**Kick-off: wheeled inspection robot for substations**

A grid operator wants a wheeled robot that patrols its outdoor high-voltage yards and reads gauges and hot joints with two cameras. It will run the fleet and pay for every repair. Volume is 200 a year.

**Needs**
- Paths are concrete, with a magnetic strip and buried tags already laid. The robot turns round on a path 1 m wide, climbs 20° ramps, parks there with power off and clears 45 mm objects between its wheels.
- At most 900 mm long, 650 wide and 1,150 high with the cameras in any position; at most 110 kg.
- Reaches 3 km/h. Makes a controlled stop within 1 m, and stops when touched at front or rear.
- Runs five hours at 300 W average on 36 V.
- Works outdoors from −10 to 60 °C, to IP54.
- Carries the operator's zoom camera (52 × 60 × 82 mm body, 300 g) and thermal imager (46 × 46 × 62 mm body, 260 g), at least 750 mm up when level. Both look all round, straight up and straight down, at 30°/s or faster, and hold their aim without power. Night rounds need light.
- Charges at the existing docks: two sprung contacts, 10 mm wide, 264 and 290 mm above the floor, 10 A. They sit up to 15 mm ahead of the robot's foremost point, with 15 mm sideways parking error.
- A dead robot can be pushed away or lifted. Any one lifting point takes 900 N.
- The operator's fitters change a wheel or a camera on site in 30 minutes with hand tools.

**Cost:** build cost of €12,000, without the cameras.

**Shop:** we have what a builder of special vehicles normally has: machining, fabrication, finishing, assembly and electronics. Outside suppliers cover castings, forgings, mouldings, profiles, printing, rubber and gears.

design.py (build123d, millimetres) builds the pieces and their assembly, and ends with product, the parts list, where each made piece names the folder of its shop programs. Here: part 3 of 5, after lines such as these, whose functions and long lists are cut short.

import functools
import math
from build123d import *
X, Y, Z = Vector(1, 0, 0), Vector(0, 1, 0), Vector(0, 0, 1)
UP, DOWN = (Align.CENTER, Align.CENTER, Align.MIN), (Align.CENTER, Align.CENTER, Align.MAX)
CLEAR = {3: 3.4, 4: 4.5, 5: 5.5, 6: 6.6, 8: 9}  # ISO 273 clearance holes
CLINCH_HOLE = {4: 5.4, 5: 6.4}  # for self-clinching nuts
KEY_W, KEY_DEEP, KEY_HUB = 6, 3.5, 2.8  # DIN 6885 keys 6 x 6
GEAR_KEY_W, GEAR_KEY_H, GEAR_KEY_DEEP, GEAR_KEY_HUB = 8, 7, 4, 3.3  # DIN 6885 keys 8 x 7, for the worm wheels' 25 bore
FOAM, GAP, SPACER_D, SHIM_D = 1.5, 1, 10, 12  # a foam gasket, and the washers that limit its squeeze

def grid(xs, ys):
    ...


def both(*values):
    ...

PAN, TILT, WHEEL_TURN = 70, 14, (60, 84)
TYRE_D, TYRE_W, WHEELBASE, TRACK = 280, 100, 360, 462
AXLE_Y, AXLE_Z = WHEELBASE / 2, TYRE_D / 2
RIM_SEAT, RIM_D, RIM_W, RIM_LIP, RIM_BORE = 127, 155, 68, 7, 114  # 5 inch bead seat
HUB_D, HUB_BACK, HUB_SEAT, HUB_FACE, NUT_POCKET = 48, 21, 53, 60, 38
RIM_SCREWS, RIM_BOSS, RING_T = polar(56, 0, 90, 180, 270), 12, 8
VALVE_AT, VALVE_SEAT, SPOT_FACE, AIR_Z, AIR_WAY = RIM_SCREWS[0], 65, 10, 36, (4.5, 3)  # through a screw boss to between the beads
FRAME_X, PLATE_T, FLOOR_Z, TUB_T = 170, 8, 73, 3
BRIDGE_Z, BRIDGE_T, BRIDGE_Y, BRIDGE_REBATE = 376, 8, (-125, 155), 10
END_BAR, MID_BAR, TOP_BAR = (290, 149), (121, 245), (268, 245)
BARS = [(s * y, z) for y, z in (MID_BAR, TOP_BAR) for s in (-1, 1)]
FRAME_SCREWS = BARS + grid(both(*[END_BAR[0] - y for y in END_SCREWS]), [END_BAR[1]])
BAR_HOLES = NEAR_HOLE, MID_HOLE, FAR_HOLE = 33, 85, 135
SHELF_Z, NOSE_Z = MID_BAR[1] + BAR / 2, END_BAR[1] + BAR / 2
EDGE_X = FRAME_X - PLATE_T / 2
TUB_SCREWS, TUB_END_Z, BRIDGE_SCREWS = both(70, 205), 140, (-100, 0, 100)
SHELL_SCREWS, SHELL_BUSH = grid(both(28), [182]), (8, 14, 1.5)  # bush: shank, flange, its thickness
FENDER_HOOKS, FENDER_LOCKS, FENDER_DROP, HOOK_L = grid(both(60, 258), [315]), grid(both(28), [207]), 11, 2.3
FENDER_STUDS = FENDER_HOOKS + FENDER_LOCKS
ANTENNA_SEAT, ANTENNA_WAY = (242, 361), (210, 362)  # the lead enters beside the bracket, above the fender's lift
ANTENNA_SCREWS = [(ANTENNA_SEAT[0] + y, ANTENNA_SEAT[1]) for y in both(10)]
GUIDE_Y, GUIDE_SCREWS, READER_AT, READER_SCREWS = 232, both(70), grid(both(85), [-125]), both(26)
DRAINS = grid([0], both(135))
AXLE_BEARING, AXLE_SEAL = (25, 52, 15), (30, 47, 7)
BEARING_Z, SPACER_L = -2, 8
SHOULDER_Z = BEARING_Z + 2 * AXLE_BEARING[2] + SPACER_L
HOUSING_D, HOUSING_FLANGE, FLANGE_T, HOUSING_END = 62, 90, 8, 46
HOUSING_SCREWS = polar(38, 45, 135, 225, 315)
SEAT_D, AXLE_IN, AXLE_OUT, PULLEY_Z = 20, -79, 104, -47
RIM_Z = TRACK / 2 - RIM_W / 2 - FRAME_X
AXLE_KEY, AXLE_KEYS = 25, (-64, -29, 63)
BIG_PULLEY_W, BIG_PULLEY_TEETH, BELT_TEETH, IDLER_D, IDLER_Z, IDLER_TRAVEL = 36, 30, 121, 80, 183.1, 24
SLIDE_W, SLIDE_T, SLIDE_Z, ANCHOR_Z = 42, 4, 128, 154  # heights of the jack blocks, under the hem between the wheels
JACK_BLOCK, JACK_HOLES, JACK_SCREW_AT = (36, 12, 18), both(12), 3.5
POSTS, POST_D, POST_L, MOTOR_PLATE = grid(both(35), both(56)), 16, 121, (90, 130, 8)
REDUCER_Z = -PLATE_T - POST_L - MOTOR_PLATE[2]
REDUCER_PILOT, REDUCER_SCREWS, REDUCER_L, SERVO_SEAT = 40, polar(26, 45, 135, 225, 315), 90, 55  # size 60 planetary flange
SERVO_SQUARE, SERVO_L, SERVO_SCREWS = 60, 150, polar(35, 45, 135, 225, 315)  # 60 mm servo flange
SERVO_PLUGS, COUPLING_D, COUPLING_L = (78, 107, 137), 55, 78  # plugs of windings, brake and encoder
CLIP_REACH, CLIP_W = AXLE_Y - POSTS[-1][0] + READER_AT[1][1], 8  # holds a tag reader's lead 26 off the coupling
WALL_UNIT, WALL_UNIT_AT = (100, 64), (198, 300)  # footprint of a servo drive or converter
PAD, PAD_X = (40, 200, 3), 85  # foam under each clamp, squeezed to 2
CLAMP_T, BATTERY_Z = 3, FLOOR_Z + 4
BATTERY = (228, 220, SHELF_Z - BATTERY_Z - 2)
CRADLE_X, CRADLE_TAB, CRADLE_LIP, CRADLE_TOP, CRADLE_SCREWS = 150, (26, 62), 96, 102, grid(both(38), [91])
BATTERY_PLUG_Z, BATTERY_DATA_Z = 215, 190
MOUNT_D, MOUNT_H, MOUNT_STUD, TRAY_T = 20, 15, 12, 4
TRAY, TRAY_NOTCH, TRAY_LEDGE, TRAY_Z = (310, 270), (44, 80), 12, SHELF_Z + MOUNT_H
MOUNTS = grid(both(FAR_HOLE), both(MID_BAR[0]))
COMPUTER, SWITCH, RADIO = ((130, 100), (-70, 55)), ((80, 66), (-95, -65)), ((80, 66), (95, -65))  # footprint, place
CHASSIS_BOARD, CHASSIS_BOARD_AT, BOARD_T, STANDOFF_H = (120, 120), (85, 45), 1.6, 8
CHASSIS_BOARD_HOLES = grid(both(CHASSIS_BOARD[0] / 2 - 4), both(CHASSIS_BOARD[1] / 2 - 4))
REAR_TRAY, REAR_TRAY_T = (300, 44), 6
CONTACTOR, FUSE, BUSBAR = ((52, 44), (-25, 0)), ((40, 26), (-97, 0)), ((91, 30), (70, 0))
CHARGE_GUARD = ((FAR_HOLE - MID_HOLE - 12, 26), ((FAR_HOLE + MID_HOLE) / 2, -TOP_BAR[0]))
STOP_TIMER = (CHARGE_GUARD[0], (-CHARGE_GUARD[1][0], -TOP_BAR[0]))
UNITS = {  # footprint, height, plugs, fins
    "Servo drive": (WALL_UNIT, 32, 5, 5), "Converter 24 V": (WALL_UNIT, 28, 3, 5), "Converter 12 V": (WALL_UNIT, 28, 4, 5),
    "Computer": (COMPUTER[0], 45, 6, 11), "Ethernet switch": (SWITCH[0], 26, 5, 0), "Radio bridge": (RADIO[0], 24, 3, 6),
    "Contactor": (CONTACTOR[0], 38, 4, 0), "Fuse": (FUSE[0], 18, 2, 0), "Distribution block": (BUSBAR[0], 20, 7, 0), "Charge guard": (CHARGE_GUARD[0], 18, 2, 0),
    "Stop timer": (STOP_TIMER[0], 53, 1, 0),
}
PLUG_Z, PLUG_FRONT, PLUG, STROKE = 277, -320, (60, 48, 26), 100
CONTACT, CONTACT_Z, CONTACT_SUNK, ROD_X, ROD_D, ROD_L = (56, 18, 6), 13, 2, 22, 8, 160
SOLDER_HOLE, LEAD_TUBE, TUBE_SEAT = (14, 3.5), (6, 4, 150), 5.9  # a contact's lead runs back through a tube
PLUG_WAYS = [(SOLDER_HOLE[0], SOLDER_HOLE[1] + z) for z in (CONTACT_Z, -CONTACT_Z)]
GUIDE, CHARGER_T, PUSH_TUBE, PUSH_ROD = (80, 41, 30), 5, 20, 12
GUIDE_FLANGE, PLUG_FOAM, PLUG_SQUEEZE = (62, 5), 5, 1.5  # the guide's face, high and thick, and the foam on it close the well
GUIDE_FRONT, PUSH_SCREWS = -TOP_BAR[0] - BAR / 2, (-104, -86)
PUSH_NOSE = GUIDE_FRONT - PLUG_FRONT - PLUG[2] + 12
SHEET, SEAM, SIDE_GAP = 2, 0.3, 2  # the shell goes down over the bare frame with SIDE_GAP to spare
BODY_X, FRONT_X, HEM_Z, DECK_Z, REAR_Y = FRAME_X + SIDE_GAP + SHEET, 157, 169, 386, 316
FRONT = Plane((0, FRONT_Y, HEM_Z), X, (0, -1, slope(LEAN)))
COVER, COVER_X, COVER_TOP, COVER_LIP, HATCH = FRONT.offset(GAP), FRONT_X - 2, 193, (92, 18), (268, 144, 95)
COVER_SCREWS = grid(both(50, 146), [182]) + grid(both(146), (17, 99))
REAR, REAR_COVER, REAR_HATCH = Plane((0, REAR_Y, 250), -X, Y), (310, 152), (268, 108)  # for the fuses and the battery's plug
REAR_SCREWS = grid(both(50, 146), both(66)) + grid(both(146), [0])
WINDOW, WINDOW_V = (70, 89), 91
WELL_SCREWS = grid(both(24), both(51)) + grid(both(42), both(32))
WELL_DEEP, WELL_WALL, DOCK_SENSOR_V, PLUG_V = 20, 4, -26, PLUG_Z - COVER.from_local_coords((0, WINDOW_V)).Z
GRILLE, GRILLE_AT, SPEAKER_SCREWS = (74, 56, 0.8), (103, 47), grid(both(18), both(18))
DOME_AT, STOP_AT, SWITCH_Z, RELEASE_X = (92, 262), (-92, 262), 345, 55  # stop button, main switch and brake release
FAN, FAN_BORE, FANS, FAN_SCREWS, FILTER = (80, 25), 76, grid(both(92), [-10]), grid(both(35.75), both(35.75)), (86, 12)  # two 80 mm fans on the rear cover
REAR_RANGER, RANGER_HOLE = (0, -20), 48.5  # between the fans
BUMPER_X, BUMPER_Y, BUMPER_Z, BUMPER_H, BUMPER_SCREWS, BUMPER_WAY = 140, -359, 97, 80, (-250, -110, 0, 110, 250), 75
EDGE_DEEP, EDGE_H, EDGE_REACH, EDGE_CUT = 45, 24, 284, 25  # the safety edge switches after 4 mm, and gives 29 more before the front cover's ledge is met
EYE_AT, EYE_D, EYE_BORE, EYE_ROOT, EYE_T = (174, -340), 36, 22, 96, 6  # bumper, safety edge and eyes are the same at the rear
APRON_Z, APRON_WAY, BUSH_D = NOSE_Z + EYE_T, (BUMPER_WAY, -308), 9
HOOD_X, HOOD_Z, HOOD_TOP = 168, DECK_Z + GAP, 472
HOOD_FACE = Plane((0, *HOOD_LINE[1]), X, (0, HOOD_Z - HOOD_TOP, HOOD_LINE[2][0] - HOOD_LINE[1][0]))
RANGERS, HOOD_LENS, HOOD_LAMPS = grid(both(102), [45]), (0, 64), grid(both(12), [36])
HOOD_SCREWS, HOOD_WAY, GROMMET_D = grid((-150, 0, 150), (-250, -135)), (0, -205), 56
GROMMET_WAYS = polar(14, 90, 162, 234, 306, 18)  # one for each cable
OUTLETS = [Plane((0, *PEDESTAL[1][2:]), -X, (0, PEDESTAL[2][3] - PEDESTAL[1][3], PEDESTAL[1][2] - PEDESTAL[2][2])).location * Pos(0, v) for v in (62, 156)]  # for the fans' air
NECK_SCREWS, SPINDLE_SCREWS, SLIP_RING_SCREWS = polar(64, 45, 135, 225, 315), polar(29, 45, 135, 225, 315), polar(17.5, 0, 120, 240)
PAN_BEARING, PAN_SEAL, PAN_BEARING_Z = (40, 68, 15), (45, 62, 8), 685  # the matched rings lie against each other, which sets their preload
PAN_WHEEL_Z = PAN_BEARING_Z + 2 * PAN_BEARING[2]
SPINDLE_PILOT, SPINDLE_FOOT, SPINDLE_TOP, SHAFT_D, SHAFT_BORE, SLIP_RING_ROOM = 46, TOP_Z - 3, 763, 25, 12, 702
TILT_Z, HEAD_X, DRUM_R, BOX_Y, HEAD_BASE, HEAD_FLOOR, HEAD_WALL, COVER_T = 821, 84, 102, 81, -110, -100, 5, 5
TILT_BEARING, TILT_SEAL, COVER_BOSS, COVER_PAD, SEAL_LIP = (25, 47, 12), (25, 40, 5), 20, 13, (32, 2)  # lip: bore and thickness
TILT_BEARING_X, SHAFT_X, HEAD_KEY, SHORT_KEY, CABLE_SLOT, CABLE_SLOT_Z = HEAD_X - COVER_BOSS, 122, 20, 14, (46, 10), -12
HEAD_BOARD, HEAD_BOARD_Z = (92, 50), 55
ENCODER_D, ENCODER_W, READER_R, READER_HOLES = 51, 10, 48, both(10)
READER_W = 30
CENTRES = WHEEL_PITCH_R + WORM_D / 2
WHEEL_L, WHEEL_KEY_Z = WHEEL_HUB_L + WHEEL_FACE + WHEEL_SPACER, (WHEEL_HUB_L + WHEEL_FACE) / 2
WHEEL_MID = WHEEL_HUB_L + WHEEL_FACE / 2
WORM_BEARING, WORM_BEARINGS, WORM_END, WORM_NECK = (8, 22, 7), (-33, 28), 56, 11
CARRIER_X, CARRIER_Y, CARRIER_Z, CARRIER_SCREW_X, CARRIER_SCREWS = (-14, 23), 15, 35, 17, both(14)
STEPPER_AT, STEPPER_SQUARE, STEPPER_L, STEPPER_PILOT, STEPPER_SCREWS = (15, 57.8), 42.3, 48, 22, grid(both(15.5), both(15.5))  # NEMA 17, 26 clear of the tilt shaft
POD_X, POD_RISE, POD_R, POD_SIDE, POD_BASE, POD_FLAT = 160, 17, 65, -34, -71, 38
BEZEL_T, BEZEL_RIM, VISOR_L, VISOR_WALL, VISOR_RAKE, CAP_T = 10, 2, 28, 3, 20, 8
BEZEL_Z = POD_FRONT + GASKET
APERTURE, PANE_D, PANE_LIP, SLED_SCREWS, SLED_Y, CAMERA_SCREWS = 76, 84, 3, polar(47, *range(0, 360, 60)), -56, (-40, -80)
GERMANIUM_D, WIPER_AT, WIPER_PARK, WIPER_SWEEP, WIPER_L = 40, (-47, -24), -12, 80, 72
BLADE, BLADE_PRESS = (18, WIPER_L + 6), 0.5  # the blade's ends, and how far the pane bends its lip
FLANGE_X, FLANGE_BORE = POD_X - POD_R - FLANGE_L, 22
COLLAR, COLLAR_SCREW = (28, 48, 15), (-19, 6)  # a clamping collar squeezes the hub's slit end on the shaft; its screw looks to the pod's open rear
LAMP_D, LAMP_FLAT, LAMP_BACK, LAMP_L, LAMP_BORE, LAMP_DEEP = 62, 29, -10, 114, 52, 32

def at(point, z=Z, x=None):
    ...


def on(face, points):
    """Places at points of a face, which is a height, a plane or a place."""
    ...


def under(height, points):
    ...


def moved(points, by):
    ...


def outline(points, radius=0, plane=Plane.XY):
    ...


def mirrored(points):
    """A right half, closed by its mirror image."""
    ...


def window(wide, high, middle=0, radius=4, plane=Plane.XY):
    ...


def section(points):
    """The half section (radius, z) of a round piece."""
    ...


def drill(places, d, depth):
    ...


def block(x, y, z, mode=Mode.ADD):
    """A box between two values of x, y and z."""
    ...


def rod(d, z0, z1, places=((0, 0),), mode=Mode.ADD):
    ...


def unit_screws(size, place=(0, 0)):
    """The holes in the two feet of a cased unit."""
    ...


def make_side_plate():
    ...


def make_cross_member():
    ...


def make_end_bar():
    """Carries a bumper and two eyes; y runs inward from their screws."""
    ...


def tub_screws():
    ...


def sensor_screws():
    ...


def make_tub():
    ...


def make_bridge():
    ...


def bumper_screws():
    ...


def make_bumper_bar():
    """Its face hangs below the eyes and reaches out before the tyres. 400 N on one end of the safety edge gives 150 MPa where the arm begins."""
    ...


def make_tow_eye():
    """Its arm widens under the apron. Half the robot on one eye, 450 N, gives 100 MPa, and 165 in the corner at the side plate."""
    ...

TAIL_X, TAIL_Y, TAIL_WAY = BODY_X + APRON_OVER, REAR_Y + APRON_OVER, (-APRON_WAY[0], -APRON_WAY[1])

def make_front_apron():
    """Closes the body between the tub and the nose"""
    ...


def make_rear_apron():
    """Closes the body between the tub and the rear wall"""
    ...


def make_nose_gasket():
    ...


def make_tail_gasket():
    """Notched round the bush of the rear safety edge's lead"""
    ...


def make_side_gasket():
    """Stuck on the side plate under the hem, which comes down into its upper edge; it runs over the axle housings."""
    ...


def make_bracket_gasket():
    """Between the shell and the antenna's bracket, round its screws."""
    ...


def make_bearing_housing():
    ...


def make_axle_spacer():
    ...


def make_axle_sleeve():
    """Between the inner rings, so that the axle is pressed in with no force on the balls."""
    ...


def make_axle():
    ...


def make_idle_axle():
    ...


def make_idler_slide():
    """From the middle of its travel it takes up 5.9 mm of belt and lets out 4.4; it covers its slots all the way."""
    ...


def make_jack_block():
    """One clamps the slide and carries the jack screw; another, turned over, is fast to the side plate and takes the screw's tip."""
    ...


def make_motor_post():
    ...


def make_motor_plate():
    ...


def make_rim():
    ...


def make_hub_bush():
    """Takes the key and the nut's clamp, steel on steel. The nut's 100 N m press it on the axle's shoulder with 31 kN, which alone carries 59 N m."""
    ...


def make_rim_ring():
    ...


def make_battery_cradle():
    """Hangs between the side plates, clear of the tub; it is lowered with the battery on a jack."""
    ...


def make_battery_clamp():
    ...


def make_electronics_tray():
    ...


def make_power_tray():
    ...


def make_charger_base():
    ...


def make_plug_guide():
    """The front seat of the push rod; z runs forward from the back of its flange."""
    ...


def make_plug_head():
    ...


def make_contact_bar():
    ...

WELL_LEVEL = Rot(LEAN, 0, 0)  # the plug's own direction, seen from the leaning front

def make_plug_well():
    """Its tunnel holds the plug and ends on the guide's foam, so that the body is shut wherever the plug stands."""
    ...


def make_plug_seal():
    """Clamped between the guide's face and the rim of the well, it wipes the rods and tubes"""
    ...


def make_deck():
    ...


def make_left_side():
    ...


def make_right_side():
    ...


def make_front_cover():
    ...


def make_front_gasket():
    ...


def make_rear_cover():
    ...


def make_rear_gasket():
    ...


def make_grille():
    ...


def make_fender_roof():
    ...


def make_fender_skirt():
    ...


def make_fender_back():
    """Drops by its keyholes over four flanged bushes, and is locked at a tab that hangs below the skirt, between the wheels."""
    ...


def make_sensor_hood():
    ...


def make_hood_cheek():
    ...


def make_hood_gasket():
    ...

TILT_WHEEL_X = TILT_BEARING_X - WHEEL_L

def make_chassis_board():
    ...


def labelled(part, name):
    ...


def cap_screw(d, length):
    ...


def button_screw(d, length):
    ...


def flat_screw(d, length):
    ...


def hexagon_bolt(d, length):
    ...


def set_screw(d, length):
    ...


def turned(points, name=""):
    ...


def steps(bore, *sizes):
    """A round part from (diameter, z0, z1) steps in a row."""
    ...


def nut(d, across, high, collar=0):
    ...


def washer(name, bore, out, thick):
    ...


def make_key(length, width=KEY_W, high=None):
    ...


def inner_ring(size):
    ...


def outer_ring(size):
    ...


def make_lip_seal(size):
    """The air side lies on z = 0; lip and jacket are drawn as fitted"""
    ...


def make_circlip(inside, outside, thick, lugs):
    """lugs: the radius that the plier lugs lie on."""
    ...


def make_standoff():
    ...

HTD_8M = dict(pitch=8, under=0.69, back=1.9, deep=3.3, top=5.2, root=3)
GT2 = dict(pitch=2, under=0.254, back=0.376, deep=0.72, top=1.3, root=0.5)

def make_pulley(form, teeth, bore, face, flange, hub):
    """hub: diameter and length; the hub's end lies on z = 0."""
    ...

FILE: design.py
def make_belt(form, teeth, wheels, wide):
    """Anticlockwise round wheels (centre, pitch radius); the radius is negative for a roller on its back."""
    headings, spans, length = [], [], 0
    for (a, ra), (b, rb) in zip(wheels, wheels[1:] + wheels[:1]):
        headings.append(math.atan2(b[1] - a[1], b[0] - a[0]) + math.asin((ra - rb) / math.dist(a, b)))
    for k, ((a, ra), (b, rb)) in enumerate(zip(wheels, wheels[1:] + wheels[:1])):
        wrap = abs(ra) * (math.copysign(1, ra) * (headings[k] - headings[k - 1]) % math.tau)
        length += wrap * (k > 0)
        spans.append((length - wrap, length, a, ra, headings[k]))
        length += math.sqrt(math.dist(a, b) ** 2 - (ra - rb) ** 2)
    first = spans[0][0]
    length -= first

    def point(s, h):
        """h outside the pitch line, s along it from where it leaves the first wheel."""
        s = (s - first) % length + first
        _, leaves, (x, y), r, heading = [span for span in spans if span[0] <= s + 1e-9][-1]
        turn, run = heading + min(s - leaves, 0) / r, max(s - leaves, 0)
        return x + (r + h) * math.sin(turn) + run * math.cos(turn), y - (r + h) * math.cos(turn) + run * math.sin(turn)

    land, crest = -form["under"], -form["under"] - form["deep"]
    tooth = [(-form["top"] / 2, land), (-form["root"] / 2, crest), (form["root"] / 2, crest), (form["top"] / 2, land)]
    arcs = [[point(s, form["back"]) for s in (meets, (meets + leaves) / 2, leaves)] for meets, leaves, *_ in spans]
    with BuildPart() as belt:
        with BuildSketch():
            with BuildLine():
                for arc, following in zip(arcs, arcs[1:] + arcs[:1]):
                    ThreePointArc(*arc)
                    Line(arc[2], following[0])
            make_face()
            add(outline([point((k + 0.5) * length / teeth + u, h) for k in range(teeth) for u, h in tooth]), mode=Mode.SUBTRACT)
        extrude(amount=wide / 2, both=True)
    return belt.part


def make_drive_belt():
    r = BIG_PULLEY_TEETH * HTD_8M["pitch"] / math.tau
    return make_belt(HTD_8M, BELT_TEETH, [((0, 0), r), ((WHEELBASE, 0), r), ((AXLE_Y, IDLER_Z - AXLE_Z), -IDLER_D / 2 - HTD_8M["back"])], 30)


def make_head_belt():
    return make_belt(GT2, 90, [(centre, teeth * GT2["pitch"] / math.tau) for centre, teeth in (((0, 0), 40), (STEPPER_AT, 20))], 6)


def make_reducer_case():
    """The output flange lies on z = 0, the motor stands toward +y."""
    half, mid = SERVO_SQUARE / 2, -REDUCER_L
    with BuildPart() as case:
        block(both(half), (-half, SERVO_SEAT), (mid - half, mid + half))
        chamfer(case.edges().filter_by(Axis.Y), 1)
        rod(SERVO_SQUARE - 3, mid, mid + half + 3)
        rod(SERVO_SQUARE, mid + half + 3, 0)
        rod(REDUCER_PILOT, 0, 3)
        rod(14.1, -10, 3, mode=Mode.SUBTRACT)
        rod(40, mid + 13, -10, mode=Mode.SUBTRACT)
        seat = at((0, SERVO_SEAT, mid), Y, X)
        drill([seat], 50, 3)
        drill([seat], 26.1, SERVO_SEAT)
        drill(on(seat, SERVO_SCREWS), 4, 12)
        drill(on(0, REDUCER_SCREWS), 5, 12)
    return case.part


def make_reducer_output():
    with BuildPart() as shaft:
        add(steps(0, (39, 13.3 - REDUCER_L, -10), (14, -10, 35)))
        add(Pos(4, 0, 21.5) * make_key(25, 5), mode=Mode.SUBTRACT)
    return shaft.part


def make_reducer_input():
    """The keyed hub that takes the motor's shaft; z = 0 is the motor's seat."""
    with BuildPart() as hub:
        rod(26, 0.1 - SERVO_SEAT, -3.5)
        rod(14, -30, 0, mode=Mode.SUBTRACT)
        block((0, 9.3), both(2.5), (-30, 0), Mode.SUBTRACT)
    return hub.part


def make_servo_rotor():
    with BuildPart() as rotor:
        add(steps(0, (14, -30, 18), (31, 18, 82), (14, 82, 138)))
        add(Pos(4, 0, -17) * make_key(20, 5), mode=Mode.SUBTRACT)
    return rotor.part

def make_servo_case():
    """Flange, stator, brake and encoder cover in a row; the shaft points to -z."""
    half = SERVO_SQUARE / 2
    with BuildPart() as case:
        block(both(half), both(half), (0, 7))
        for across, z0, z1 in ((half, 7, 88), (half - 1, 88, 90), (half, 90, 124), (half - 2, 124, SERVO_L)):
            extrude(outline(mirrored([(across - 17, -across), (across, 17 - across), (across, across - 17), (across - 17, across)]), plane=Plane.XY.offset(z0)), z1 - z0)
        rod(50, -3, 0)
        for z in SERVO_PLUGS:
            block(both(9), (3 - half, -9 - half), (z - 7, z + 7))
        block((-half, -half - 12), both(6), (96, 120))  # the brake's release lever in its cover
        rod(14.1, -3, 140, mode=Mode.SUBTRACT)
        rod(32, 18, 82, mode=Mode.SUBTRACT)
        drill(on(7, SERVO_SCREWS), CLEAR[4], 7)
    return case.part


def make_coupling():
    with BuildPart() as coupling:
        add(steps(0, (COUPLING_D, 0, 30), (COUPLING_D - 3, 30, 32), (COUPLING_D - 0.4, 32, 46), (COUPLING_D - 3, 46, 48), (COUPLING_D, 48, COUPLING_L)))
        rod(14, 0, 34, mode=Mode.SUBTRACT)
        block((0, 9.3), both(2.5), (0, 34), Mode.SUBTRACT)
        rod(SEAT_D, 44, COUPLING_L, mode=Mode.SUBTRACT)
        block((0, SEAT_D / 2 + KEY_HUB), both(KEY_W / 2), (44, COUPLING_L), Mode.SUBTRACT)
        drill([at((0, COUPLING_D / 2, z), Y) for z in (15, COUPLING_L - 15)], 6, COUPLING_D / 2)
    return coupling.part


def make_idler_hub():
    with BuildPart() as hub:
        add(steps(0, (26, -36, -34), (20, -34, -1), (32, -1, 0)))
        drill([Pos()], 5, 18)
    return hub.part


def make_tyre():
    """Its beads are 0.6 tight on the rim."""
    seat, lip, bead, r, w = RIM_SEAT / 2 - 0.3, RIM_D / 2, RIM_W / 2, TYRE_D / 2, TYRE_W / 2
    flank = [(lip + 1, bead), (lip + 5, bead + 8), (104, w), (124, w - 6), (135, w - 19)]
    lining = [(seat, bead - 9), (lip + 2, bead - 8), (104, w - 7), (126, w - 20)]
    other = lambda points: [(x, -z) for x, z in points]
    with BuildPart() as tyre:
        with BuildSketch(Plane.XZ):
            with BuildLine():
                Spline(*flank, (r, 0), *other(flank[::-1]))
                Spline(*lining, (r - 10, 0), *other(lining[::-1]))
                for side in (list, other):
                    Polyline(*side([lining[0], (seat, bead - 2.4), (seat + 2.4, bead), flank[0]]))
            make_face()
            with Locations(*[(r + 0.5 - z * z / 190, z) for z in both(9, 26)]):  # shallow tread grooves
                Circle(2.5, mode=Mode.SUBTRACT)
        revolve(axis=Axis.Z)
        with PolarLocations(0, 36):  # notches in the shoulders
            with Locations(*[Pos(r - 8, 0, s * (w - 12)) * Rot(0, -40 * s, 0) for s in (-1, 1)]):
                Box(6, 2.5, 24, mode=Mode.SUBTRACT)
    return tyre.part


def make_stepper_case():
    half = STEPPER_SQUARE / 2
    with BuildPart() as case:
        block(both(half), both(half), (-STEPPER_L, 0))
        chamfer(case.edges().filter_by(Axis.Z), 4)
        rod(STEPPER_PILOT, 0, 2)
        block(both(8), (half, half + 4), (-STEPPER_L, 9 - STEPPER_L))  # socket
        rod(5.1, 6 - STEPPER_L, 2, mode=Mode.SUBTRACT)
        rod(22, 10 - STEPPER_L, -8, mode=Mode.SUBTRACT)
        drill(on(0, STEPPER_SCREWS), 3, 4.5)
    return case.part


def make_stepper_rotor():
    with BuildPart() as rotor:
        add(steps(0, (5, 6 - STEPPER_L, 10 - STEPPER_L), (21.6, 10 - STEPPER_L, -8), (5, -8, 24)))
        block((2, 3), both(3), (6, 24), Mode.SUBTRACT)
    return rotor.part


def make_encoder_reader():
    with BuildPart() as reader:
        block((ENCODER_D / 2 + 0.5, READER_R + 6), both(READER_W / 2), (0, ENCODER_W))
        fillet(reader.edges().filter_by(Axis.Z), 1.5)
        drill(on(ENCODER_W, grid([READER_R], READER_HOLES)), 4, ENCODER_W)
    return reader.part


def make_locknut(d, out, high):
    with BuildPart() as locknut:
        add(turned([(d / 2, 0), (out / 2 - 1, 0), (out / 2, 1), (out / 2, high), (d / 2, high)]))
        with PolarLocations(out / 2, 4):
            Box(4, 5, 20, mode=Mode.SUBTRACT)
    return locknut.part


COLLAR_SEAT = at((*COLLAR_SCREW, 0), Y)


def make_collar():
    bore, out, wide = COLLAR
    with BuildPart() as collar:
        rod(out, -wide / 2, wide / 2)
        rod(bore, -wide / 2, wide / 2, mode=Mode.SUBTRACT)
        block((-out, 0), both(1), both(wide), Mode.SUBTRACT)
        drill([COLLAR_SEAT * Pos(0, 0, out / 2)], 10.5, out / 2)
        drill([COLLAR_SEAT], CLEAR[6], COLLAR_SCREW[1])
        drill([COLLAR_SEAT], 6, out)
    return collar.part


def make_cable_clip():
    """Grips a post with its sprung jaws, which are drawn as fitted, and carries an eye for one lead."""
    with BuildPart() as clip:
        rod(POST_D + 3, -CLIP_W / 2, CLIP_W / 2)
        block((0, CLIP_REACH + 3.5), both(3), both(CLIP_W / 2))
        rod(POST_D - 0.04, -CLIP_W, CLIP_W, mode=Mode.SUBTRACT)
        block((-POST_D, 0), both(2), both(CLIP_W), Mode.SUBTRACT)
        drill([at((CLIP_REACH, 3, 0), Y)], 3.8, 6)
    return clip.part


def make_slip_ring_stator():
    with BuildPart() as stator:
        add(steps(0, (44.5, -2.5, 0), (22, 0, 46)))
        rod(8.1, 4, 46, mode=Mode.SUBTRACT)
        rod(12.1, 4, 42, mode=Mode.SUBTRACT)
        drill(on(0, SLIP_RING_SCREWS), CLEAR[4], 2.5)
    return stator.part


def make_push_rod_case():
    """z runs forward from the mouth of the tube; the gearbox stands on the charger's base."""
    foot, back = SHELF_Z + CHARGER_T - PLUG_Z, GUIDE_FRONT - PUSH_SCREWS[1] - 8
    with BuildPart() as case:
        rod(PUSH_TUBE, back, 0)
        block(both(14), (foot, 38), (back, back + 34))
        rod(25, back + 34, back + 90, [(0, 24.5)])
        rod(PUSH_ROD + 0.1, -20, 0, mode=Mode.SUBTRACT)
        rod(16.1, -30 - STROKE, -20, mode=Mode.SUBTRACT)
        drill([at((0, foot, GUIDE_FRONT - y), -Y) for y in PUSH_SCREWS], 4, 10)
    return case.part


def make_push_rod():
    with BuildPart() as ram:
        add(steps(0, (16, -30 - STROKE, -20 - STROKE), (PUSH_ROD, -20 - STROKE, PUSH_NOSE)))
        drill([Pos(0, 0, PUSH_NOSE)], 3, 10)
    return ram.part


def make_guide_rod():
    with BuildPart() as guide_rod:
        rod(ROD_D, -ROD_L, 0)
        drill([Pos()], 3, 10)
    return guide_rod.part


WIPER_SCREW = at((-5, 0, 5), -X)


def make_wiper_shaft():
    with BuildPart() as shaft:
        rod(4, -20, 7)
        block((-2, -1.5), both(2), (2, 7), Mode.SUBTRACT)
    return shaft.part


def make_wiper():
    """The spring arm with the blade's holder; z = 0 is the pane."""
    with BuildPart() as wiper:
        rod(10, 2, 8)
        block((0, WIPER_L), both(1.5), (5, 7))
        block(BLADE, both(2), (3.5, 5))
        rod(4, 0, 7, mode=Mode.SUBTRACT)
        drill([WIPER_SCREW], 3, 5)
    return wiper.part


def make_wiper_blade():
    with BuildPart() as blade:
        block(BLADE, both(1.5), (2.5, 3.5))
        block(BLADE, both(0.4), (-BLADE_PRESS, 2.5))
    return blade.part


# ---------------------------------------------------------------- bought: supply, control and sensors


def unit_plugs(size, count):
    return [((k - (count - 1) / 2) * min(20, size[0] / count), 9 - size[1] / 2) for k in range(count)]


def make_unit(size, high, plugs, fins, screw=4):
    """A cased unit on two feet, with a row of keyed plugs on top."""
    long, wide = size
    with BuildPart() as unit:
        block(both(long / 2), both(wide / 2), (0, high))
        fillet(unit.edges().filter_by(Axis.Z), 3)
        block(both(long / 2 + 11), both(wide / 2 - 3), (0, 3))
        for k in range(fins):
            y = wide / 2 - 6 - 7 * k
            block(both(long / 2), (y - 2, y + 2), (high - 7, high), Mode.SUBTRACT)
        for x, y in unit_plugs(size, plugs):
            block((x - 5.5, x + 5.5), (y - 5, y + 5), (high, high + 8))
        drill(on(3, unit_screws(size)), CLEAR[screw], 3)
    return unit.part


def make_battery():
    wide, long, high = BATTERY
    z = BATTERY_PLUG_Z - BATTERY_Z
    with BuildPart() as battery:
        Box(*BATTERY, align=UP)
        fillet(battery.edges(), 5)
        block(both(40), both(70), (high - 3, high), Mode.SUBTRACT)  # recess of the folding handle
        for s in (-1, 1):  # sockets for the charger and the load
            block(both(18), (s * (long / 2 - 20), s * long / 2), (z - 8, z + 8), Mode.SUBTRACT)
        with Locations(at((0, long / 2, BATTERY_DATA_Z - BATTERY_Z), Y)):  # M12 socket of its management
            Cylinder(7, 14, align=UP)
    return battery.part


def make_floor_sensor(size, screws):
    """Hangs under the tub; its gland rises through it."""
    with BuildPart() as sensor:
        Box(*size, align=DOWN)
        fillet(sensor.edges().filter_by(Axis.Z), 4)
        rod(12, 0, 7)
        drill(on(0, grid(screws, [0])), 4, 10)
    return sensor.part


def make_safety_edge():
    with BuildPart() as edge:
        with BuildSketch(Plane.YZ):
            RectangleRounded(EDGE_DEEP, EDGE_H, 10, align=(Align.MAX, Align.CENTER))
            Rectangle(EDGE_DEEP / 2, EDGE_H, align=(Align.MAX, Align.CENTER))
        extrude(amount=EDGE_REACH, both=True)
        slant = EDGE_REACH + EDGE_DEEP - EDGE_CUT  # the ends are cut back at 45 degrees, for the turning circle
        extrude(outline(mirrored([(slant + 9, 9), (slant - 60, -60)]), plane=Plane.XY.offset(-EDGE_H)), 2 * EDGE_H, mode=Mode.INTERSECT)
        drill([at((x, 0, 0), Y) for x in BUMPER_SCREWS], 4, 9)
    return edge.part


def make_fan():
    """It blows toward -z; frame and rotor are drawn as one"""
    square, deep = FAN
    with BuildPart() as fan:
        extrude(window(square, square), -deep)
        rod(FAN_BORE, -deep, 0, mode=Mode.SUBTRACT)
        rod(35, -deep, -1)
        with PolarLocations(FAN_BORE / 3, 4):
            with Locations((0, 0, 1.5 - deep)):
                Box(FAN_BORE / 3 + 1, 4, 3)
        with PolarLocations(FAN_BORE / 3, 7):
            with Locations(Pos(0, 0, 1.5 - deep / 2) * Rot(50, 0, 0)):
                Box(22, 18, 1.2)
        drill(on(0, FAN_SCREWS), 4.3, deep)
    return fan.part


def make_air_filter():
    """A hood whose louvres shed rain, over a filter mat."""
    square, deep = FILTER
    with BuildPart() as hood:
        extrude(window(square, square), deep)
        chamfer(hood.edges().group_by(Axis.Z)[-1], 1.5)
        rod(FAN_BORE, 0, deep - 6, mode=Mode.SUBTRACT)
        with Locations(*[Pos(0, y, deep - 3) * Rot(45, 0, 0) for y in range(-24, 25, 8)]):
            Box(58, 4, 14, mode=Mode.SUBTRACT)
        drill(under(0, FAN_SCREWS), 4, 9)
    return hood.part


def make_speaker():
    with BuildPart() as speaker:
        with BuildSketch():
            RectangleRounded(44, 44, 4)
        extrude(amount=-6)
        rod(30, -20, -6)
        with Locations((0, 0, -5)):
            Cone(6, 18, 5, align=UP, mode=Mode.SUBTRACT)
        drill(on(0, SPEAKER_SCREWS), 3, 6)
    return speaker.part


def make_camera(body, lens):
    """A camera block on its foot, looking along z; z = 0 is the bezel's back."""
    (wide, high, long), (lens_d, lens_l) = body, lens
    with BuildPart() as camera:
        block(both(wide / 2), both(high / 2), (-lens_l - long, -lens_l))
        chamfer(camera.edges().filter_by(Axis.Z), 4)
        rod(lens_d, -lens_l, -3)
        rod(lens_d - 8, -6, -3, mode=Mode.SUBTRACT)
        block(both(12), (SLED_Y, 0), (CAMERA_SCREWS[1] - 8, CAMERA_SCREWS[0] + 8))
        block(both(5), both(2), (-lens_l - long - 5, -lens_l - long))  # keyed socket, 6 poles at 1.25
        drill([at((0, SLED_Y, z), -Y) for z in CAMERA_SCREWS], 4, 10)
    return camera.part


def make_wiper_motor():
    with BuildPart() as motor:
        revolve(section([(0, -58), (8, -58), (8, -BEZEL_T), (5, -BEZEL_T), (5, 0), (2.05, 0), (2.05, -20), (0, -20)]), Axis.Z)
        block(both(4.5), both(2), (-63, -58))  # keyed socket, 5 poles at 1.25
    return motor.part


def make_brake_release():
    with BuildPart() as release:
        add(steps(0, (22, -28, 0), (30, 0, 5), (10, 5, 20)))
        extrude(window(44, 12, 0, 5, Plane.XY.offset(18)), 10)
    return release.part


def make_hood_grommet():
    """Slit to each way, so that it takes cables with their plugs on."""
    grip = 0.3
    with BuildPart() as grommet:
        add(steps(0, (GROMMET_D + 6, -SHEET - 2, grip - SHEET), (GROMMET_D + 2 * grip, grip - SHEET, -grip), (GROMMET_D + 6, -grip, 3)))
        drill(on(3, GROMMET_WAYS), 3.5, SHEET + 5)
    return grommet.part


def make_dome():
    with BuildPart() as dome:
        with BuildSketch(Plane.XZ):
            with BuildLine():
                Polyline((5, 19), (4, 24), (0, 24), (0, -14), (6, -14), (6, 0), (21, 0), (21, 5))
                RadiusArc((21, 5), (5, 19), -17)
            make_face()
        revolve(axis=Axis.Z)
    return dome.part


# ---------------------------------------------------------------- assembly

COPIES, BODIES, STANDARD = {}, {"chassis": []}, {}


def placed(name, piece, places, *bodies):
    """Copies of a piece, noted by name; the bodies share them out in equal runs."""
    COPIES[name] = places = list(places) if isinstance(places, list) else [places]
    if piece.label:
        STANDARD[name] = {"bought": piece.label, **({"finish": "stainless steel"} if piece.label.startswith("ISO") else {})}
    for k, copy in enumerate(every(name) if bodies else ()):
        BODIES.setdefault(bodies[k * len(bodies) // len(places)], []).append(copy)
    return [place * piece for place in places]


def every(name, run=0, runs=1):
    count = len(COPIES[name]) // runs
    return [f"{name}-{k + 1}" for k in range(run * count, (run + 1) * count)]


def within(frames, places):
    return [frame * place for frame in (frames if isinstance(frames, list) else [frames]) for place in (places if isinstance(places, list) else [places])]


def lift(*heights):
    return [Pos(0, 0, z) for z in heights]


FLIP = Rot(180, 0, 0)
SIDES = [Rot(0, 0, turn) * at((FRAME_X, 0, 0), X, Y) for turn in (0, 180)]  # left drives the front axle, right the rear
HUBS = within(SIDES, on(0, grid(both(AXLE_Y), [AXLE_Z])))
AXLES = [hub * Rot(0, 0, turn) for hub, turn in zip(HUBS, WHEEL_TURN * 2)]
DRIVEN, DRIVEN_AXLES, RIMS = HUBS[::2], AXLES[::2], within(AXLES, lift(RIM_Z))
AXLE_COPIES = ["Axle-1", "Idle axle-1", "Axle-2", "Idle axle-2"]
SERVOS = within(DRIVEN, at((0, SERVO_SEAT, REDUCER_Z - REDUCER_L), Y, Z))
SLIDES = within(SIDES, lift(-PLATE_T))
IDLERS, WALLS = within(SLIDES, Pos(0, IDLER_Z, -SLIDE_T)), within(SIDES, lift(SIDE_GAP))
DRIVES, CONVERTERS = (within(SIDES, at((y, WALL_UNIT_AT[1], -PLATE_T), -Z, X)) for y in both(WALL_UNIT_AT[0]))
TRAY_TOP, REAR_SHELF = Pos(0, 0, TRAY_Z + TRAY_T), Pos(0, TOP_BAR[0], SHELF_Z + REAR_TRAY_T)
CHASSIS_PCB = TRAY_TOP * Pos(*CHASSIS_BOARD_AT, STANDOFF_H)
GUIDE_FACE, PLUG_FACE = at((0, GUIDE_FRONT, PLUG_Z), -Y, X), at((0, PLUG_FRONT, PLUG_Z), -Y, X)
WELL = COVER.location * Pos(0, WINDOW_V)
WELL_FLOOR = WELL * WELL_LEVEL * Pos(0, 0, -WELL_DEEP)
DOCK_SENSOR = WELL_FLOOR * Pos(0, DOCK_SENSOR_V)
EACH_SIDE = [Rot(0, 0, turn) for turn in (0, 180)]
MAIN_SWITCH, BRAKE_RELEASE = (at((x, REAR_Y, SWITCH_Z), Y, X) for x in (0, RELEASE_X))
INLETS = [place * turn for place, turn in zip(on(REAR.offset(GAP), FANS), EACH_SIDE[::-1])]  # the fans' leads look inward
FILTERS = on(REAR.offset(GAP + SHEET), FANS) + OUTLETS
RANGER_PLACES = on(HOOD_FACE, RANGERS) + on(REAR.offset(GAP + SHEET), [REAR_RANGER])
HEAD = Pos(0, 0, TILT_Z) * Rot(0, 0, PAN)
PAN_HUB = Rot(0, 0, PAN)
COVERS = [HEAD * at((s * HEAD_X, 0, 0), X * s, Y * s) for s in (1, -1)]
SHAFT = HEAD * Rot(-TILT, 0, 0) * Rot(0, 90, 0)
PODS = [HEAD * Rot(-TILT, 0, 0) * at((x, 0, POD_RISE), -Y, X) for x in both(POD_X)]  # camera, thermal imager
BEZELS, LAMPS = within(PODS, lift(BEZEL_Z)), within(PODS, Pos(0, POD_BASE - LAMP_FLAT, LAMP_BACK))
POD_FLANGES = [SHAFT * turn * Pos(0, 0, FLANGE_X) for turn in (FLIP, Location())]
COLLARS = within(SHAFT, lift(*both(SHAFT_X - COLLAR[2] / 2)))
GEAR_WHEELS = [Pos(0, 0, PAN_WHEEL_Z), SHAFT * Pos(0, 0, TILT_WHEEL_X)]
WORM_DRIVES = [HEAD * at((0, -CENTRES, PAN_WHEEL_Z + WHEEL_MID - TILT_Z), -X, -Y), HEAD * at((TILT_WHEEL_X + WHEEL_MID, CENTRES, 0), Z, Y)]  # pan, tilt
WORMS = within(WORM_DRIVES, Rot(0, 0, 297))  # a thread in a gap of the wheel
STEPPERS = within(WORM_DRIVES, Pos(*STEPPER_AT, CARRIER_Z))
HEAD_PCB = COVERS[1] * at((0, HEAD_BOARD_Z, -COVER_PAD - STANDOFF_H), -Z, -X)
WIPER = BEZELS[0] * Pos(*WIPER_AT, BEZEL_T) * Rot(0, 0, WIPER_PARK)
PAN_READER_GAP, TILT_READER_GAP = PAN_WHEEL_Z + WHEEL_L - TILT_Z - HEAD_FLOOR, HEAD_X - COVER_PAD - TILT_WHEEL_X
WHEELS = ("front left wheel", "rear left wheel", "rear right wheel", "front right wheel")
ROTORS, WORM_BODIES, STEPPER_BODIES = ("left rotor", "right rotor"), ("pan worm", "tilt worm"), ("pan rotor", "tilt rotor")

if __name__ == "__main__":
    axle_bearings = lift(BEARING_Z, SHOULDER_Z - AXLE_BEARING[2])
    couplings = within(DRIVEN_AXLES, lift(PULLEY_Z - 2 - COUPLING_L))
    pan_bearings = lift(PAN_BEARING_Z, PAN_WHEEL_Z - PAN_BEARING[2])
    encoder_z = PAN_WHEEL_Z + WHEEL_L
    pulley_z, hood = WORM_END - 16, HOOD_FACE.location
    clinch_nut, large_clinch_nut = (labelled(steps(d, (CLINCH_HOLE[d], -0.9, 0), (body, 0, 2)), f"CLINCH M{d}") for d, body in ((4, 7.9), (5, 8.7)))
    lock_nut, antenna_wall = labelled(nut(5, 8, 4.7, 1.5), "ISO7040 M5"), WALLS[1] * Pos(0, 0, SHEET)
    shaft_clip, standoff = make_circlip(23.9, 29, 1.2, 14.3), make_standoff()
    spacer, guard, timer = washer("ISO7089 M5", 5.3, SPACER_D, GAP), Pos(*CHARGE_GUARD[1], SHELF_Z), Pos(*STOP_TIMER[1], SHELF_Z)
    gear_key, gear_key_seat = make_key(HEAD_KEY, GEAR_KEY_W, GEAR_KEY_H), Pos(SHAFT_D / 2 - GEAR_KEY_DEEP, 0, WHEEL_KEY_Z)
    contact_screws, guide_screws = within(PLUG_FACE, under(-PLUG[2], grid(both(ROD_X), both(CONTACT_Z)))), on(SHELF_Z + CHARGER_T + GUIDE[1], grid(both(NEAR_HOLE), [-TOP_BAR[0]]))
    tray_units = [TRAY_TOP * Pos(*place) for _, place in (COMPUTER, SWITCH, RADIO)]
    power_units = [REAR_SHELF * Pos(*place) for _, place in (CONTACTOR, FUSE, BUSBAR)]

    assembly = Compound(children=[
        *placed("Side plate", make_side_plate(), SIDES),  # Side plate
        *placed("Cross member", make_cross_member(), [Pos(0, y, z) for y, z in BARS]),  # Cross member
        *placed("End bar", make_end_bar(), within(EACH_SIDE, Pos(0, -END_BAR[0], END_BAR[1]))),  # End bar
        *placed("Frame screw", flat_screw(6, 20), within(SIDES, on(0, FRAME_SCREWS))),  # Frame screw
        *placed("Tub", make_tub(), Pos()),  # Tub
        *placed("Tub screw", button_screw(4, 12), tub_screws()),  # Tub screw
        *placed("Drain valve", steps(0, (BUSH_D + 4, -TUB_T - 4, -TUB_T), (BUSH_D + 0.2, -TUB_T, 0)), on(FLOOR_Z, DRAINS)),  # Drain valve
        *placed("Guide sensor", make_floor_sensor((180, 30, 17), GUIDE_SCREWS), on(FLOOR_Z - TUB_T, grid([0], both(GUIDE_Y)))),  # Guide sensor
        *placed("Tag reader", make_floor_sensor((80, 70, 17), READER_SCREWS), on(FLOOR_Z - TUB_T, READER_AT)),  # Tag reader
        *placed("Sensor screw", button_screw(4, 10), sensor_screws()),  # Sensor screw
        *placed("Bridge", make_bridge(), lift(BRIDGE_Z)),  # Bridge
        *placed("Bridge screw", button_screw(4, 12), on(BRIDGE_Z + BRIDGE_T / 2, grid(both(EDGE_X), BRIDGE_SCREWS))),  # Bridge screw
        *placed("Bumper bar", make_bumper_bar(), EACH_SIDE),  # Bumper bar
        *placed("Safety edge", make_safety_edge(), within(EACH_SIDE, Pos(0, BUMPER_Y, BUMPER_Z))),  # Safety edge
        *placed("Safety edge screw", button_screw(4, 12), within(EACH_SIDE, bumper_screws())),  # Safety edge screw
        *placed("Bumper screw", cap_screw(5, 20), within(EACH_SIDE, on(APRON_Z + SHEET, grid(both(NEAR_HOLE), [-END_BAR[0]])))),  # Bumper screw
        *placed("Tow eye", make_tow_eye(), within(EACH_SIDE, [Pos(0, 0, NOSE_Z), Pos(0, 0, NOSE_Z + EYE_T) * Rot(0, 180, 0)])),  # Tow eye
        *placed("Front apron", make_front_apron(), lift(APRON_Z)),  # Front apron
        *placed("Cable bush", steps(3, (BUSH_D + 0.04, -SHEET - 3, 0), (BUSH_D + 2.5, 0, 1.5)), under(APRON_Z, [APRON_WAY]) + on(antenna_wall, [ANTENNA_WAY]) + under(APRON_Z, [TAIL_WAY])),  # Cable bush
        *placed("Rear apron", make_rear_apron(), lift(APRON_Z)),  # Rear apron
        *placed("Tow eye screw", cap_screw(5, 20), within(EACH_SIDE, on(APRON_Z + SHEET, grid(both(MID_HOLE, FAR_HOLE), [-END_BAR[0]])))),  # Tow eye screw
        *placed("Nose gasket", make_nose_gasket(), lift(APRON_Z + SHEET)),  # Nose gasket
        *placed("Tail gasket", make_tail_gasket(), lift(APRON_Z + SHEET)),  # Tail gasket
        *placed("Side gasket", make_side_gasket(), SIDES),  # Side gasket
        *placed("Side spacer", steps(5.3, (SHELL_BUSH[0], -SIDE_GAP, SHEET), (SHELL_BUSH[1], SHEET, SHEET + SHELL_BUSH[2])), within(WALLS, on(0, SHELL_SCREWS))),  # Side spacer
        *placed("Bracket gasket", make_bracket_gasket(), antenna_wall),  # Bracket gasket
        *placed("Bracket spacer", spacer, on(antenna_wall, ANTENNA_SCREWS)),  # Bracket spacer
        *placed("Bracket clinch nut", large_clinch_nut, within(WALLS[1], under(0, ANTENNA_SCREWS))),  # Bracket clinch nut

        *placed("Bearing housing", make_bearing_housing(), HUBS),  # Bearing housing
        *placed("Housing screw", cap_screw(6, 16), within(HUBS, on(FLANGE_T, HOUSING_SCREWS))),  # Housing screw
        *placed("Axle bearing outer", outer_ring(AXLE_BEARING), within(HUBS, axle_bearings)),  # Axle bearing outer
        *placed("Axle bearing inner", inner_ring(AXLE_BEARING), within(HUBS, axle_bearings), *WHEELS),  # Axle bearing inner
        *placed("Axle spacer", make_axle_spacer(), within(HUBS, lift(BEARING_Z + AXLE_BEARING[2]))),  # Axle spacer
        *placed("Axle sleeve", make_axle_sleeve(), within(HUBS, lift(BEARING_Z + AXLE_BEARING[2])), *WHEELS),  # Axle sleeve
        *placed("Housing circlip", make_circlip(47, 55, 2, 22.6), within(HUBS, lift(BEARING_Z - 2))),  # Housing circlip
        *placed("Axle seal", make_lip_seal(AXLE_SEAL), within(HUBS, Pos(0, 0, HOUSING_END - 0.5) * FLIP)),  # Axle seal
        *placed("Axle", make_axle(), DRIVEN_AXLES, *WHEELS[::2]),  # Axle
        *placed("Idle axle", make_idle_axle(), AXLES[1::2], *WHEELS[1::2]),  # Idle axle
        *placed("Axle circlip", shaft_clip, within(AXLES, lift(BEARING_Z - 1.2)), *WHEELS),  # Axle circlip
        *placed("Pulley key", make_key(AXLE_KEY), within(AXLES, Pos(SEAT_D / 2 - KEY_DEEP, 0, AXLE_KEYS[1])), *WHEELS),  # Pulley key
        *placed("Axle pulley", make_pulley(HTD_8M, BIG_PULLEY_TEETH, SEAT_D, BIG_PULLEY_W - 3, 1.5, (0, 0)), within(AXLES, lift(PULLEY_Z)), *WHEELS),  # Axle pulley
        *placed("Pulley circlip", make_circlip(19, 23.6, 1.2, 11.8), within(AXLES, lift(PULLEY_Z - 1.2)), *WHEELS),  # Pulley circlip
        *placed("Drive belt", make_drive_belt(), within(DRIVEN, lift(PULLEY_Z + BIG_PULLEY_W / 2))),  # Drive belt
        *placed("Idler slide", make_idler_slide(), SLIDES),  # Idler slide
        *placed("Jack block", make_jack_block(), within(SIDES, [Pos(0, SLIDE_Z), Pos(0, ANCHOR_Z) * Rot(0, 0, 180)])),  # Jack block
        *placed("Slide screw", cap_screw(5, 30), within(SIDES, on(JACK_BLOCK[2], grid(JACK_HOLES, [SLIDE_Z])))),  # Slide screw
        *placed("Anchor screw", cap_screw(5, 25), within(SIDES, on(JACK_BLOCK[2], grid(JACK_HOLES, [ANCHOR_Z])))),  # Anchor screw
        *placed("Jack screw", hexagon_bolt(5, 40), within(SIDES, at((JACK_SCREW_AT, ANCHOR_Z - JACK_BLOCK[1] / 2 - 40, JACK_BLOCK[2] / 2), -Y))),  # Jack screw
        *placed("Idler hub", make_idler_hub(), IDLERS),  # Idler hub
        *placed("Idler roller", steps(20.1, (IDLER_D, -33.9, -1.1)), IDLERS, "left idler", "right idler"),  # Idler roller
        *placed("Idler screw", flat_screw(5, 20), within(IDLERS, lift(SLIDE_T))),  # Idler screw
        *placed("Motor post", make_motor_post(), within(DRIVEN, on(-PLATE_T - POST_L, POSTS))),  # Motor post
        *placed("Post screw", flat_screw(6, 20), within(DRIVEN, on(0, POSTS))),  # Post screw
        *placed("Cable clip", make_cable_clip(), DRIVEN[0] * Pos(*POSTS[-1], READER_AT[1][0] - FRAME_X)),  # Cable clip
        *placed("Motor plate", make_motor_plate(), within(DRIVEN, lift(REDUCER_Z))),  # Motor plate
        *placed("Motor plate screw", cap_screw(6, 20), within(DRIVEN, under(REDUCER_Z, POSTS))),  # Motor plate screw
        *placed("Reducer case", make_reducer_case(), within(DRIVEN, lift(REDUCER_Z))),  # Reducer case
        *placed("Reducer output", make_reducer_output(), within(DRIVEN_AXLES, lift(REDUCER_Z)), *WHEELS[::2]),  # Reducer output
        *placed("Reducer input", make_reducer_input(), SERVOS, *ROTORS),  # Reducer input
        *placed("Reducer screw", flat_screw(5, 16), within(DRIVEN, on(-PLATE_T - POST_L, REDUCER_SCREWS))),  # Reducer screw
        *placed("Reducer key", make_key(25, 5), within(DRIVEN_AXLES, Pos(4, 0, REDUCER_Z + 21.5)), *WHEELS[::2]),  # Reducer key
        *placed("Coupling", make_coupling(), couplings, *WHEELS[::2]),  # Coupling

        *placed("Coupling set screw", set_screw(6, 16), within(couplings, [at((0, 23, 15), Y), at((0, 26, COUPLING_L - 15), Y)]), *WHEELS[::2]),  # Coupling set screw
        *placed("Coupling key", make_key(AXLE_KEY), within(DRIVEN_AXLES, Pos(SEAT_D / 2 - KEY_DEEP, 0, AXLE_KEYS[0])), *WHEELS[::2]),  # Coupling key
        *placed("Servo motor", make_servo_case(), SERVOS),  # Servo motor
        *placed("Servo rotor", make_servo_rotor(), SERVOS, *ROTORS),  # Servo rotor
        *placed("Servo key", make_key(20, 5), within(SERVOS, Pos(4, 0, -17)), *ROTORS),  # Servo key
        *placed("Servo screw", cap_screw(4, 16), within(SERVOS, on(7, SERVO_SCREWS))),  # Servo screw
        *placed("Rim", make_rim(), RIMS, *WHEELS),  # Rim
        *placed("Hub bush", make_hub_bush(), RIMS, *WHEELS),  # Hub bush
        *placed("Tyre", make_tyre(), within(RIMS, lift(RIM_W / 2)), *WHEELS),  # Tyre
        *placed("Tyre valve", steps(3, (8, -12, 0), (9.5, 0, 6), (7.7, 6, 16)), within(RIMS, Pos(*VALVE_AT, VALVE_SEAT)), *WHEELS),  # Tyre valve
        *placed("Rim ring", make_rim_ring(), RIMS, *WHEELS),  # Rim ring
        *placed("Rim screw", flat_screw(5, 20), within(RIMS, under(-RING_T, RIM_SCREWS)), *WHEELS),  # Rim screw
        *placed("Wheel key", make_key(AXLE_KEY), within(AXLES, Pos(SEAT_D / 2 - KEY_DEEP, 0, AXLE_KEYS[2])), *WHEELS),  # Wheel key
        *placed("Wheel washer", washer("ISO7089 M16", 17, 30, 3), within(RIMS, lift(HUB_SEAT)), *WHEELS),  # Wheel washer
        *placed("Wheel nut", labelled(nut(16, 24, 14.8, 4.8), "ISO7040 M16"), within(RIMS, lift(HUB_SEAT + 3)), *WHEELS),  # Wheel nut

        *placed("Battery cradle", make_battery_cradle(), Pos()),  # Battery cradle
        *placed("Cradle clinch nut", large_clinch_nut, within(SIDES, under(-PLATE_T - CLAMP_T, CRADLE_SCREWS))),  # Cradle clinch nut
        *placed("Cradle screw", cap_screw(5, 14), within(SIDES, on(0, CRADLE_SCREWS))),  # Cradle screw
        *placed("Battery", make_battery(), lift(BATTERY_Z)),  # Battery
        *placed("Battery plug", Box(36.04, 48, 16), within(EACH_SIDE, Pos(0, BATTERY[1] / 2 + 4, BATTERY_PLUG_Z))),  # Battery plug
        *placed("Battery clamp", make_battery_clamp(), within(EACH_SIDE, lift(SHELF_Z))),  # Battery clamp
        *placed("Battery pad", Box(*PAD, align=DOWN), within(EACH_SIDE, Pos(PAD_X, 0, SHELF_Z))),  # Battery pad
        *placed("Clamp screw", cap_screw(5, 14), on(SHELF_Z + CLAMP_T, grid(both(MID_HOLE), both(MID_BAR[0])))),  # Clamp screw
        *placed("Servo drive", make_unit(*UNITS["Servo drive"]), DRIVES),  # Servo drive
        *placed("Converter 24 V", make_unit(*UNITS["Converter 24 V"]), CONVERTERS[0]),  # Converter 24 V
        *placed("Converter 12 V", make_unit(*UNITS["Converter 12 V"]), CONVERTERS[1]),  # Converter 12 V
        *placed("Wall unit screw", cap_screw(4, 10), within([DRIVES[0], CONVERTERS[0], DRIVES[1], CONVERTERS[1]], on(3, unit_screws(WALL_UNIT)))),  # Wall unit screw
        *placed("Rubber mount", steps(0, (5, -MOUNT_STUD, 0), (MOUNT_D, 0, MOUNT_H), (5, MOUNT_H, MOUNT_H + MOUNT_STUD)), on(SHELF_Z, MOUNTS)),  # Rubber mount
        *placed("Electronics tray", make_electronics_tray(), lift(TRAY_Z)),  # Electronics tray
        *placed("Tray nut", lock_nut, on(TRAY_TOP, MOUNTS)),  # Tray nut
        *placed("Computer", make_unit(*UNITS["Computer"]), tray_units[0]),  # Computer
        *placed("Ethernet switch", make_unit(*UNITS["Ethernet switch"]), tray_units[1]),  # Ethernet switch
        *placed("Radio bridge", make_unit(*UNITS["Radio bridge"]), tray_units[2]),  # Radio bridge
        *placed("Tray unit screw", cap_screw(4, 8), on(TRAY_TOP * Pos(0, 0, 3), [p for unit in (COMPUTER, SWITCH, RADIO) for p in unit_screws(*unit)])),  # Tray unit screw
        *placed("Chassis standoff", standoff, on(CHASSIS_PCB * Pos(0, 0, -STANDOFF_H), CHASSIS_BOARD_HOLES)),  # Chassis standoff
        *placed("Chassis board", make_chassis_board(), CHASSIS_PCB),  # Chassis board
        *placed("Chassis board screw", cap_screw(3, 6), on(CHASSIS_PCB * Pos(0, 0, BOARD_T), CHASSIS_BOARD_HOLES)),  # Chassis board screw
        *placed("Power tray", make_power_tray(), REAR_SHELF * Pos(0, 0, -REAR_TRAY_T)),  # Power tray
        *placed("Power tray screw", cap_screw(5, 16), on(REAR_SHELF, grid(both(FAR_HOLE), [0]))),  # Power tray screw
        *placed("Contactor", make_unit(*UNITS["Contactor"]), power_units[0]),  # Contactor
        *placed("Fuse", make_unit(*UNITS["Fuse"]), power_units[1]),  # Fuse
        *placed("Distribution block", make_unit(*UNITS["Distribution block"]), power_units[2]),  # Distribution block
        *placed("Power unit screw", cap_screw(4, 8), on(REAR_SHELF * Pos(0, 0, 3), [p for unit in (CONTACTOR, FUSE, BUSBAR) for p in unit_screws(*unit)])),  # Power unit screw
        *placed("Charge guard", make_unit(*UNITS["Charge guard"], 5), guard),  # Charge guard
        *placed("Charge guard screw", cap_screw(5, 14), on(guard * Pos(0, 0, 3), unit_screws(CHARGE_GUARD[0]))),  # Charge guard screw
        *placed("Stop timer", make_unit(*UNITS["Stop timer"], 5), timer),  # Stop timer
        *placed("Stop timer screw", cap_screw(5, 14), on(timer * Pos(0, 0, 3), unit_screws(STOP_TIMER[0]))),  # Stop timer screw

        *placed("Charger base", make_charger_base(), lift(SHELF_Z)),  # Charger base
        *placed("Charger base screw", cap_screw(5, 16), on(SHELF_Z + CHARGER_T, grid(both(NEAR_HOLE), [-MID_BAR[0]]))),  # Charger base screw
        *placed("Plug guide", make_plug_guide(), GUIDE_FACE),  # Plug guide
        *placed("Plug guide washer", washer("DIN137 M5", 5.3, 10, 0.5), guide_screws),  # Plug guide washer
        *placed("Plug guide screw", cap_screw(5, 55), within(guide_screws, lift(0.5))),  # Plug guide screw
        *placed("Push rod case", make_push_rod_case(), GUIDE_FACE),  # Push rod case
        *placed("Push rod", make_push_rod(), GUIDE_FACE, "charging plug"),  # Push rod
        *placed("Push rod screw", flat_screw(4, 12), under(SHELF_Z, grid([0], PUSH_SCREWS))),  # Push rod screw
        *placed("Plug head", make_plug_head(), PLUG_FACE, "charging plug"),  # Plug head
        *placed("Guide rod", make_guide_rod(), on(PLUG_FACE * Pos(0, 0, 12 - PLUG[2]), grid(both(ROD_X), [0])), "charging plug"),  # Guide rod
        *placed("Rod screw", cap_screw(3, 12), on(PLUG_FACE * Pos(0, 0, -10), grid((-ROD_X, ROD_X, 0), [0])), "charging plug"),  # Rod screw
        *placed("Contact bar", make_contact_bar(), on(PLUG_FACE * Pos(0, 0, -CONTACT_SUNK), grid([0], both(CONTACT_Z))), "charging plug"),  # Contact bar
        *placed("Lead tube", steps(LEAD_TUBE[1], (LEAD_TUBE[0], -LEAD_TUBE[2], 0)), on(PLUG_FACE * Pos(0, 0, -CONTACT_SUNK), PLUG_WAYS), "charging plug"),  # Lead tube
        *placed("Contact washer", washer("DIN137 M4", 4.3, 9, 0.5), contact_screws, "charging plug"),  # Contact washer
        *placed("Contact screw", button_screw(4, 30), within(contact_screws, lift(0.5)), "charging plug"),  # Contact screw

        *placed("Deck", make_deck(), Pos()),  # Deck
        *placed("Left side", make_left_side(), Pos()),  # Left side
        *placed("Right side", make_right_side(), Pos()),  # Right side
        *placed("Shell screw", button_screw(5, 12), within(WALLS, on(SHEET + SHELL_BUSH[2], SHELL_SCREWS))),  # Shell screw
        *placed("Deck clinch nut", clinch_nut, within(FRONT.location, under(-SHEET, COVER_SCREWS)) + within(REAR.location, under(-SHEET, REAR_SCREWS)) + under(DECK_Z - SHEET, HOOD_SCREWS[1::2])),  # Deck clinch nut
        *placed("Hood grommet", make_hood_grommet(), on(DECK_Z, [HOOD_WAY])),  # Hood grommet
        *placed("Rear gasket", make_rear_gasket(), REAR.location),  # Rear gasket
        *placed("Rear spacer", spacer, on(REAR, REAR_SCREWS)),  # Rear spacer
        *placed("Rear cover", make_rear_cover(), REAR.offset(GAP).location),  # Rear cover
        *placed("Rear cover screw", button_screw(4, 8), on(REAR.offset(GAP + SHEET), REAR_SCREWS)),  # Rear cover screw
        *placed("Fan", make_fan(), INLETS),  # Fan
        *placed("Fan screw", cap_screw(4, 35), within(INLETS, under(-FAN[1], FAN_SCREWS))),  # Fan screw
        *placed("Air filter", make_air_filter(), FILTERS),  # Air filter
        *placed("Filter mat", steps(0, (FAN_BORE, 0, FILTER[1] - 6)), FILTERS),  # Filter mat
        *placed("Outlet screw", button_screw(4, 10), within(OUTLETS, under(-SHEET, FAN_SCREWS))),  # Outlet screw
        *placed("Front gasket", make_front_gasket(), FRONT.location),  # Front gasket
        *placed("Front spacer", spacer, on(FRONT, COVER_SCREWS)),  # Front spacer
        *placed("Front cover", make_front_cover(), COVER.location),  # Front cover
        *placed("Front cover screw", button_screw(4, 8), on(COVER.offset(SHEET), COVER_SCREWS)),  # Front cover screw
        *placed("Plug well", make_plug_well(), WELL),  # Plug well
        *placed("Plug seal", make_plug_seal(), GUIDE_FACE * Pos(0, 0, GUIDE_FLANGE[1])),  # Plug seal
        *placed("Well screw", labelled(steps(0, (2.9, -9.5, 0), (5.6, 0, 2.2)), "TAPPING 2.9x9.5"), on(WELL * Pos(0, 0, SHEET), WELL_SCREWS)),  # Well screw
        *placed("Dock sensor", steps(0, (18, -18, 0), (25, 0, 8)), DOCK_SENSOR),  # Dock sensor
        *placed("Dock sensor nut", nut(18, 24, 4), DOCK_SENSOR * Pos(0, 0, -WELL_WALL) * FLIP),  # Dock sensor nut
        *placed("Grille", make_grille(), on(COVER.offset(SHEET), [GRILLE_AT])),  # Grille
        *placed("Speaker", make_speaker(), on(COVER, [GRILLE_AT])),  # Speaker
        *placed("Speaker screw", button_screw(3, 8), on(COVER.offset(SHEET + GRILLE[2]), moved(SPEAKER_SCREWS, GRILLE_AT))),  # Speaker screw
        *placed("Fender roof", make_fender_roof(), EACH_SIDE),  # Fender roof
        *placed("Fender skirt", make_fender_skirt(), EACH_SIDE),  # Fender skirt
        *placed("Fender back", make_fender_back(), EACH_SIDE),  # Fender back
        *placed("Fender stud", labelled(steps(0, (5, 0, 12)), "STUD M5x12"), within(WALLS, on(0, FENDER_STUDS))),  # Fender stud
        *placed("Fender hook", steps(5.3, (SHELL_BUSH[0], 0, HOOK_L), (SHELL_BUSH[1], HOOK_L, HOOK_L + SHELL_BUSH[2])), within(WALLS, on(SHEET, FENDER_HOOKS))),  # Fender hook
        *placed("Hook nut", lock_nut, within(WALLS, on(SHEET + HOOK_L + SHELL_BUSH[2], FENDER_HOOKS))),  # Hook nut
        *placed("Fender washer", spacer, within(WALLS, on(2 * SHEET, FENDER_LOCKS))),  # Fender washer
        *placed("Fender nut", lock_nut, within(WALLS, on(2 * SHEET + GAP, FENDER_LOCKS))),  # Fender nut
        *placed("Hood gasket", make_hood_gasket(), lift(DECK_Z)),  # Hood gasket
        *placed("Hood spacer", spacer, on(DECK_Z, HOOD_SCREWS)),  # Hood spacer
        *placed("Sensor hood", make_sensor_hood(), Pos()),  # Sensor hood
        *placed("Hood cheek", make_hood_cheek(), [Pos(x, 0, 0) for x in both(HOOD_X - SHEET / 2)]),  # Hood cheek
        *placed("Hood clinch nut", clinch_nut, on(HOOD_Z + SHEET, HOOD_SCREWS[::2])),  # Hood clinch nut
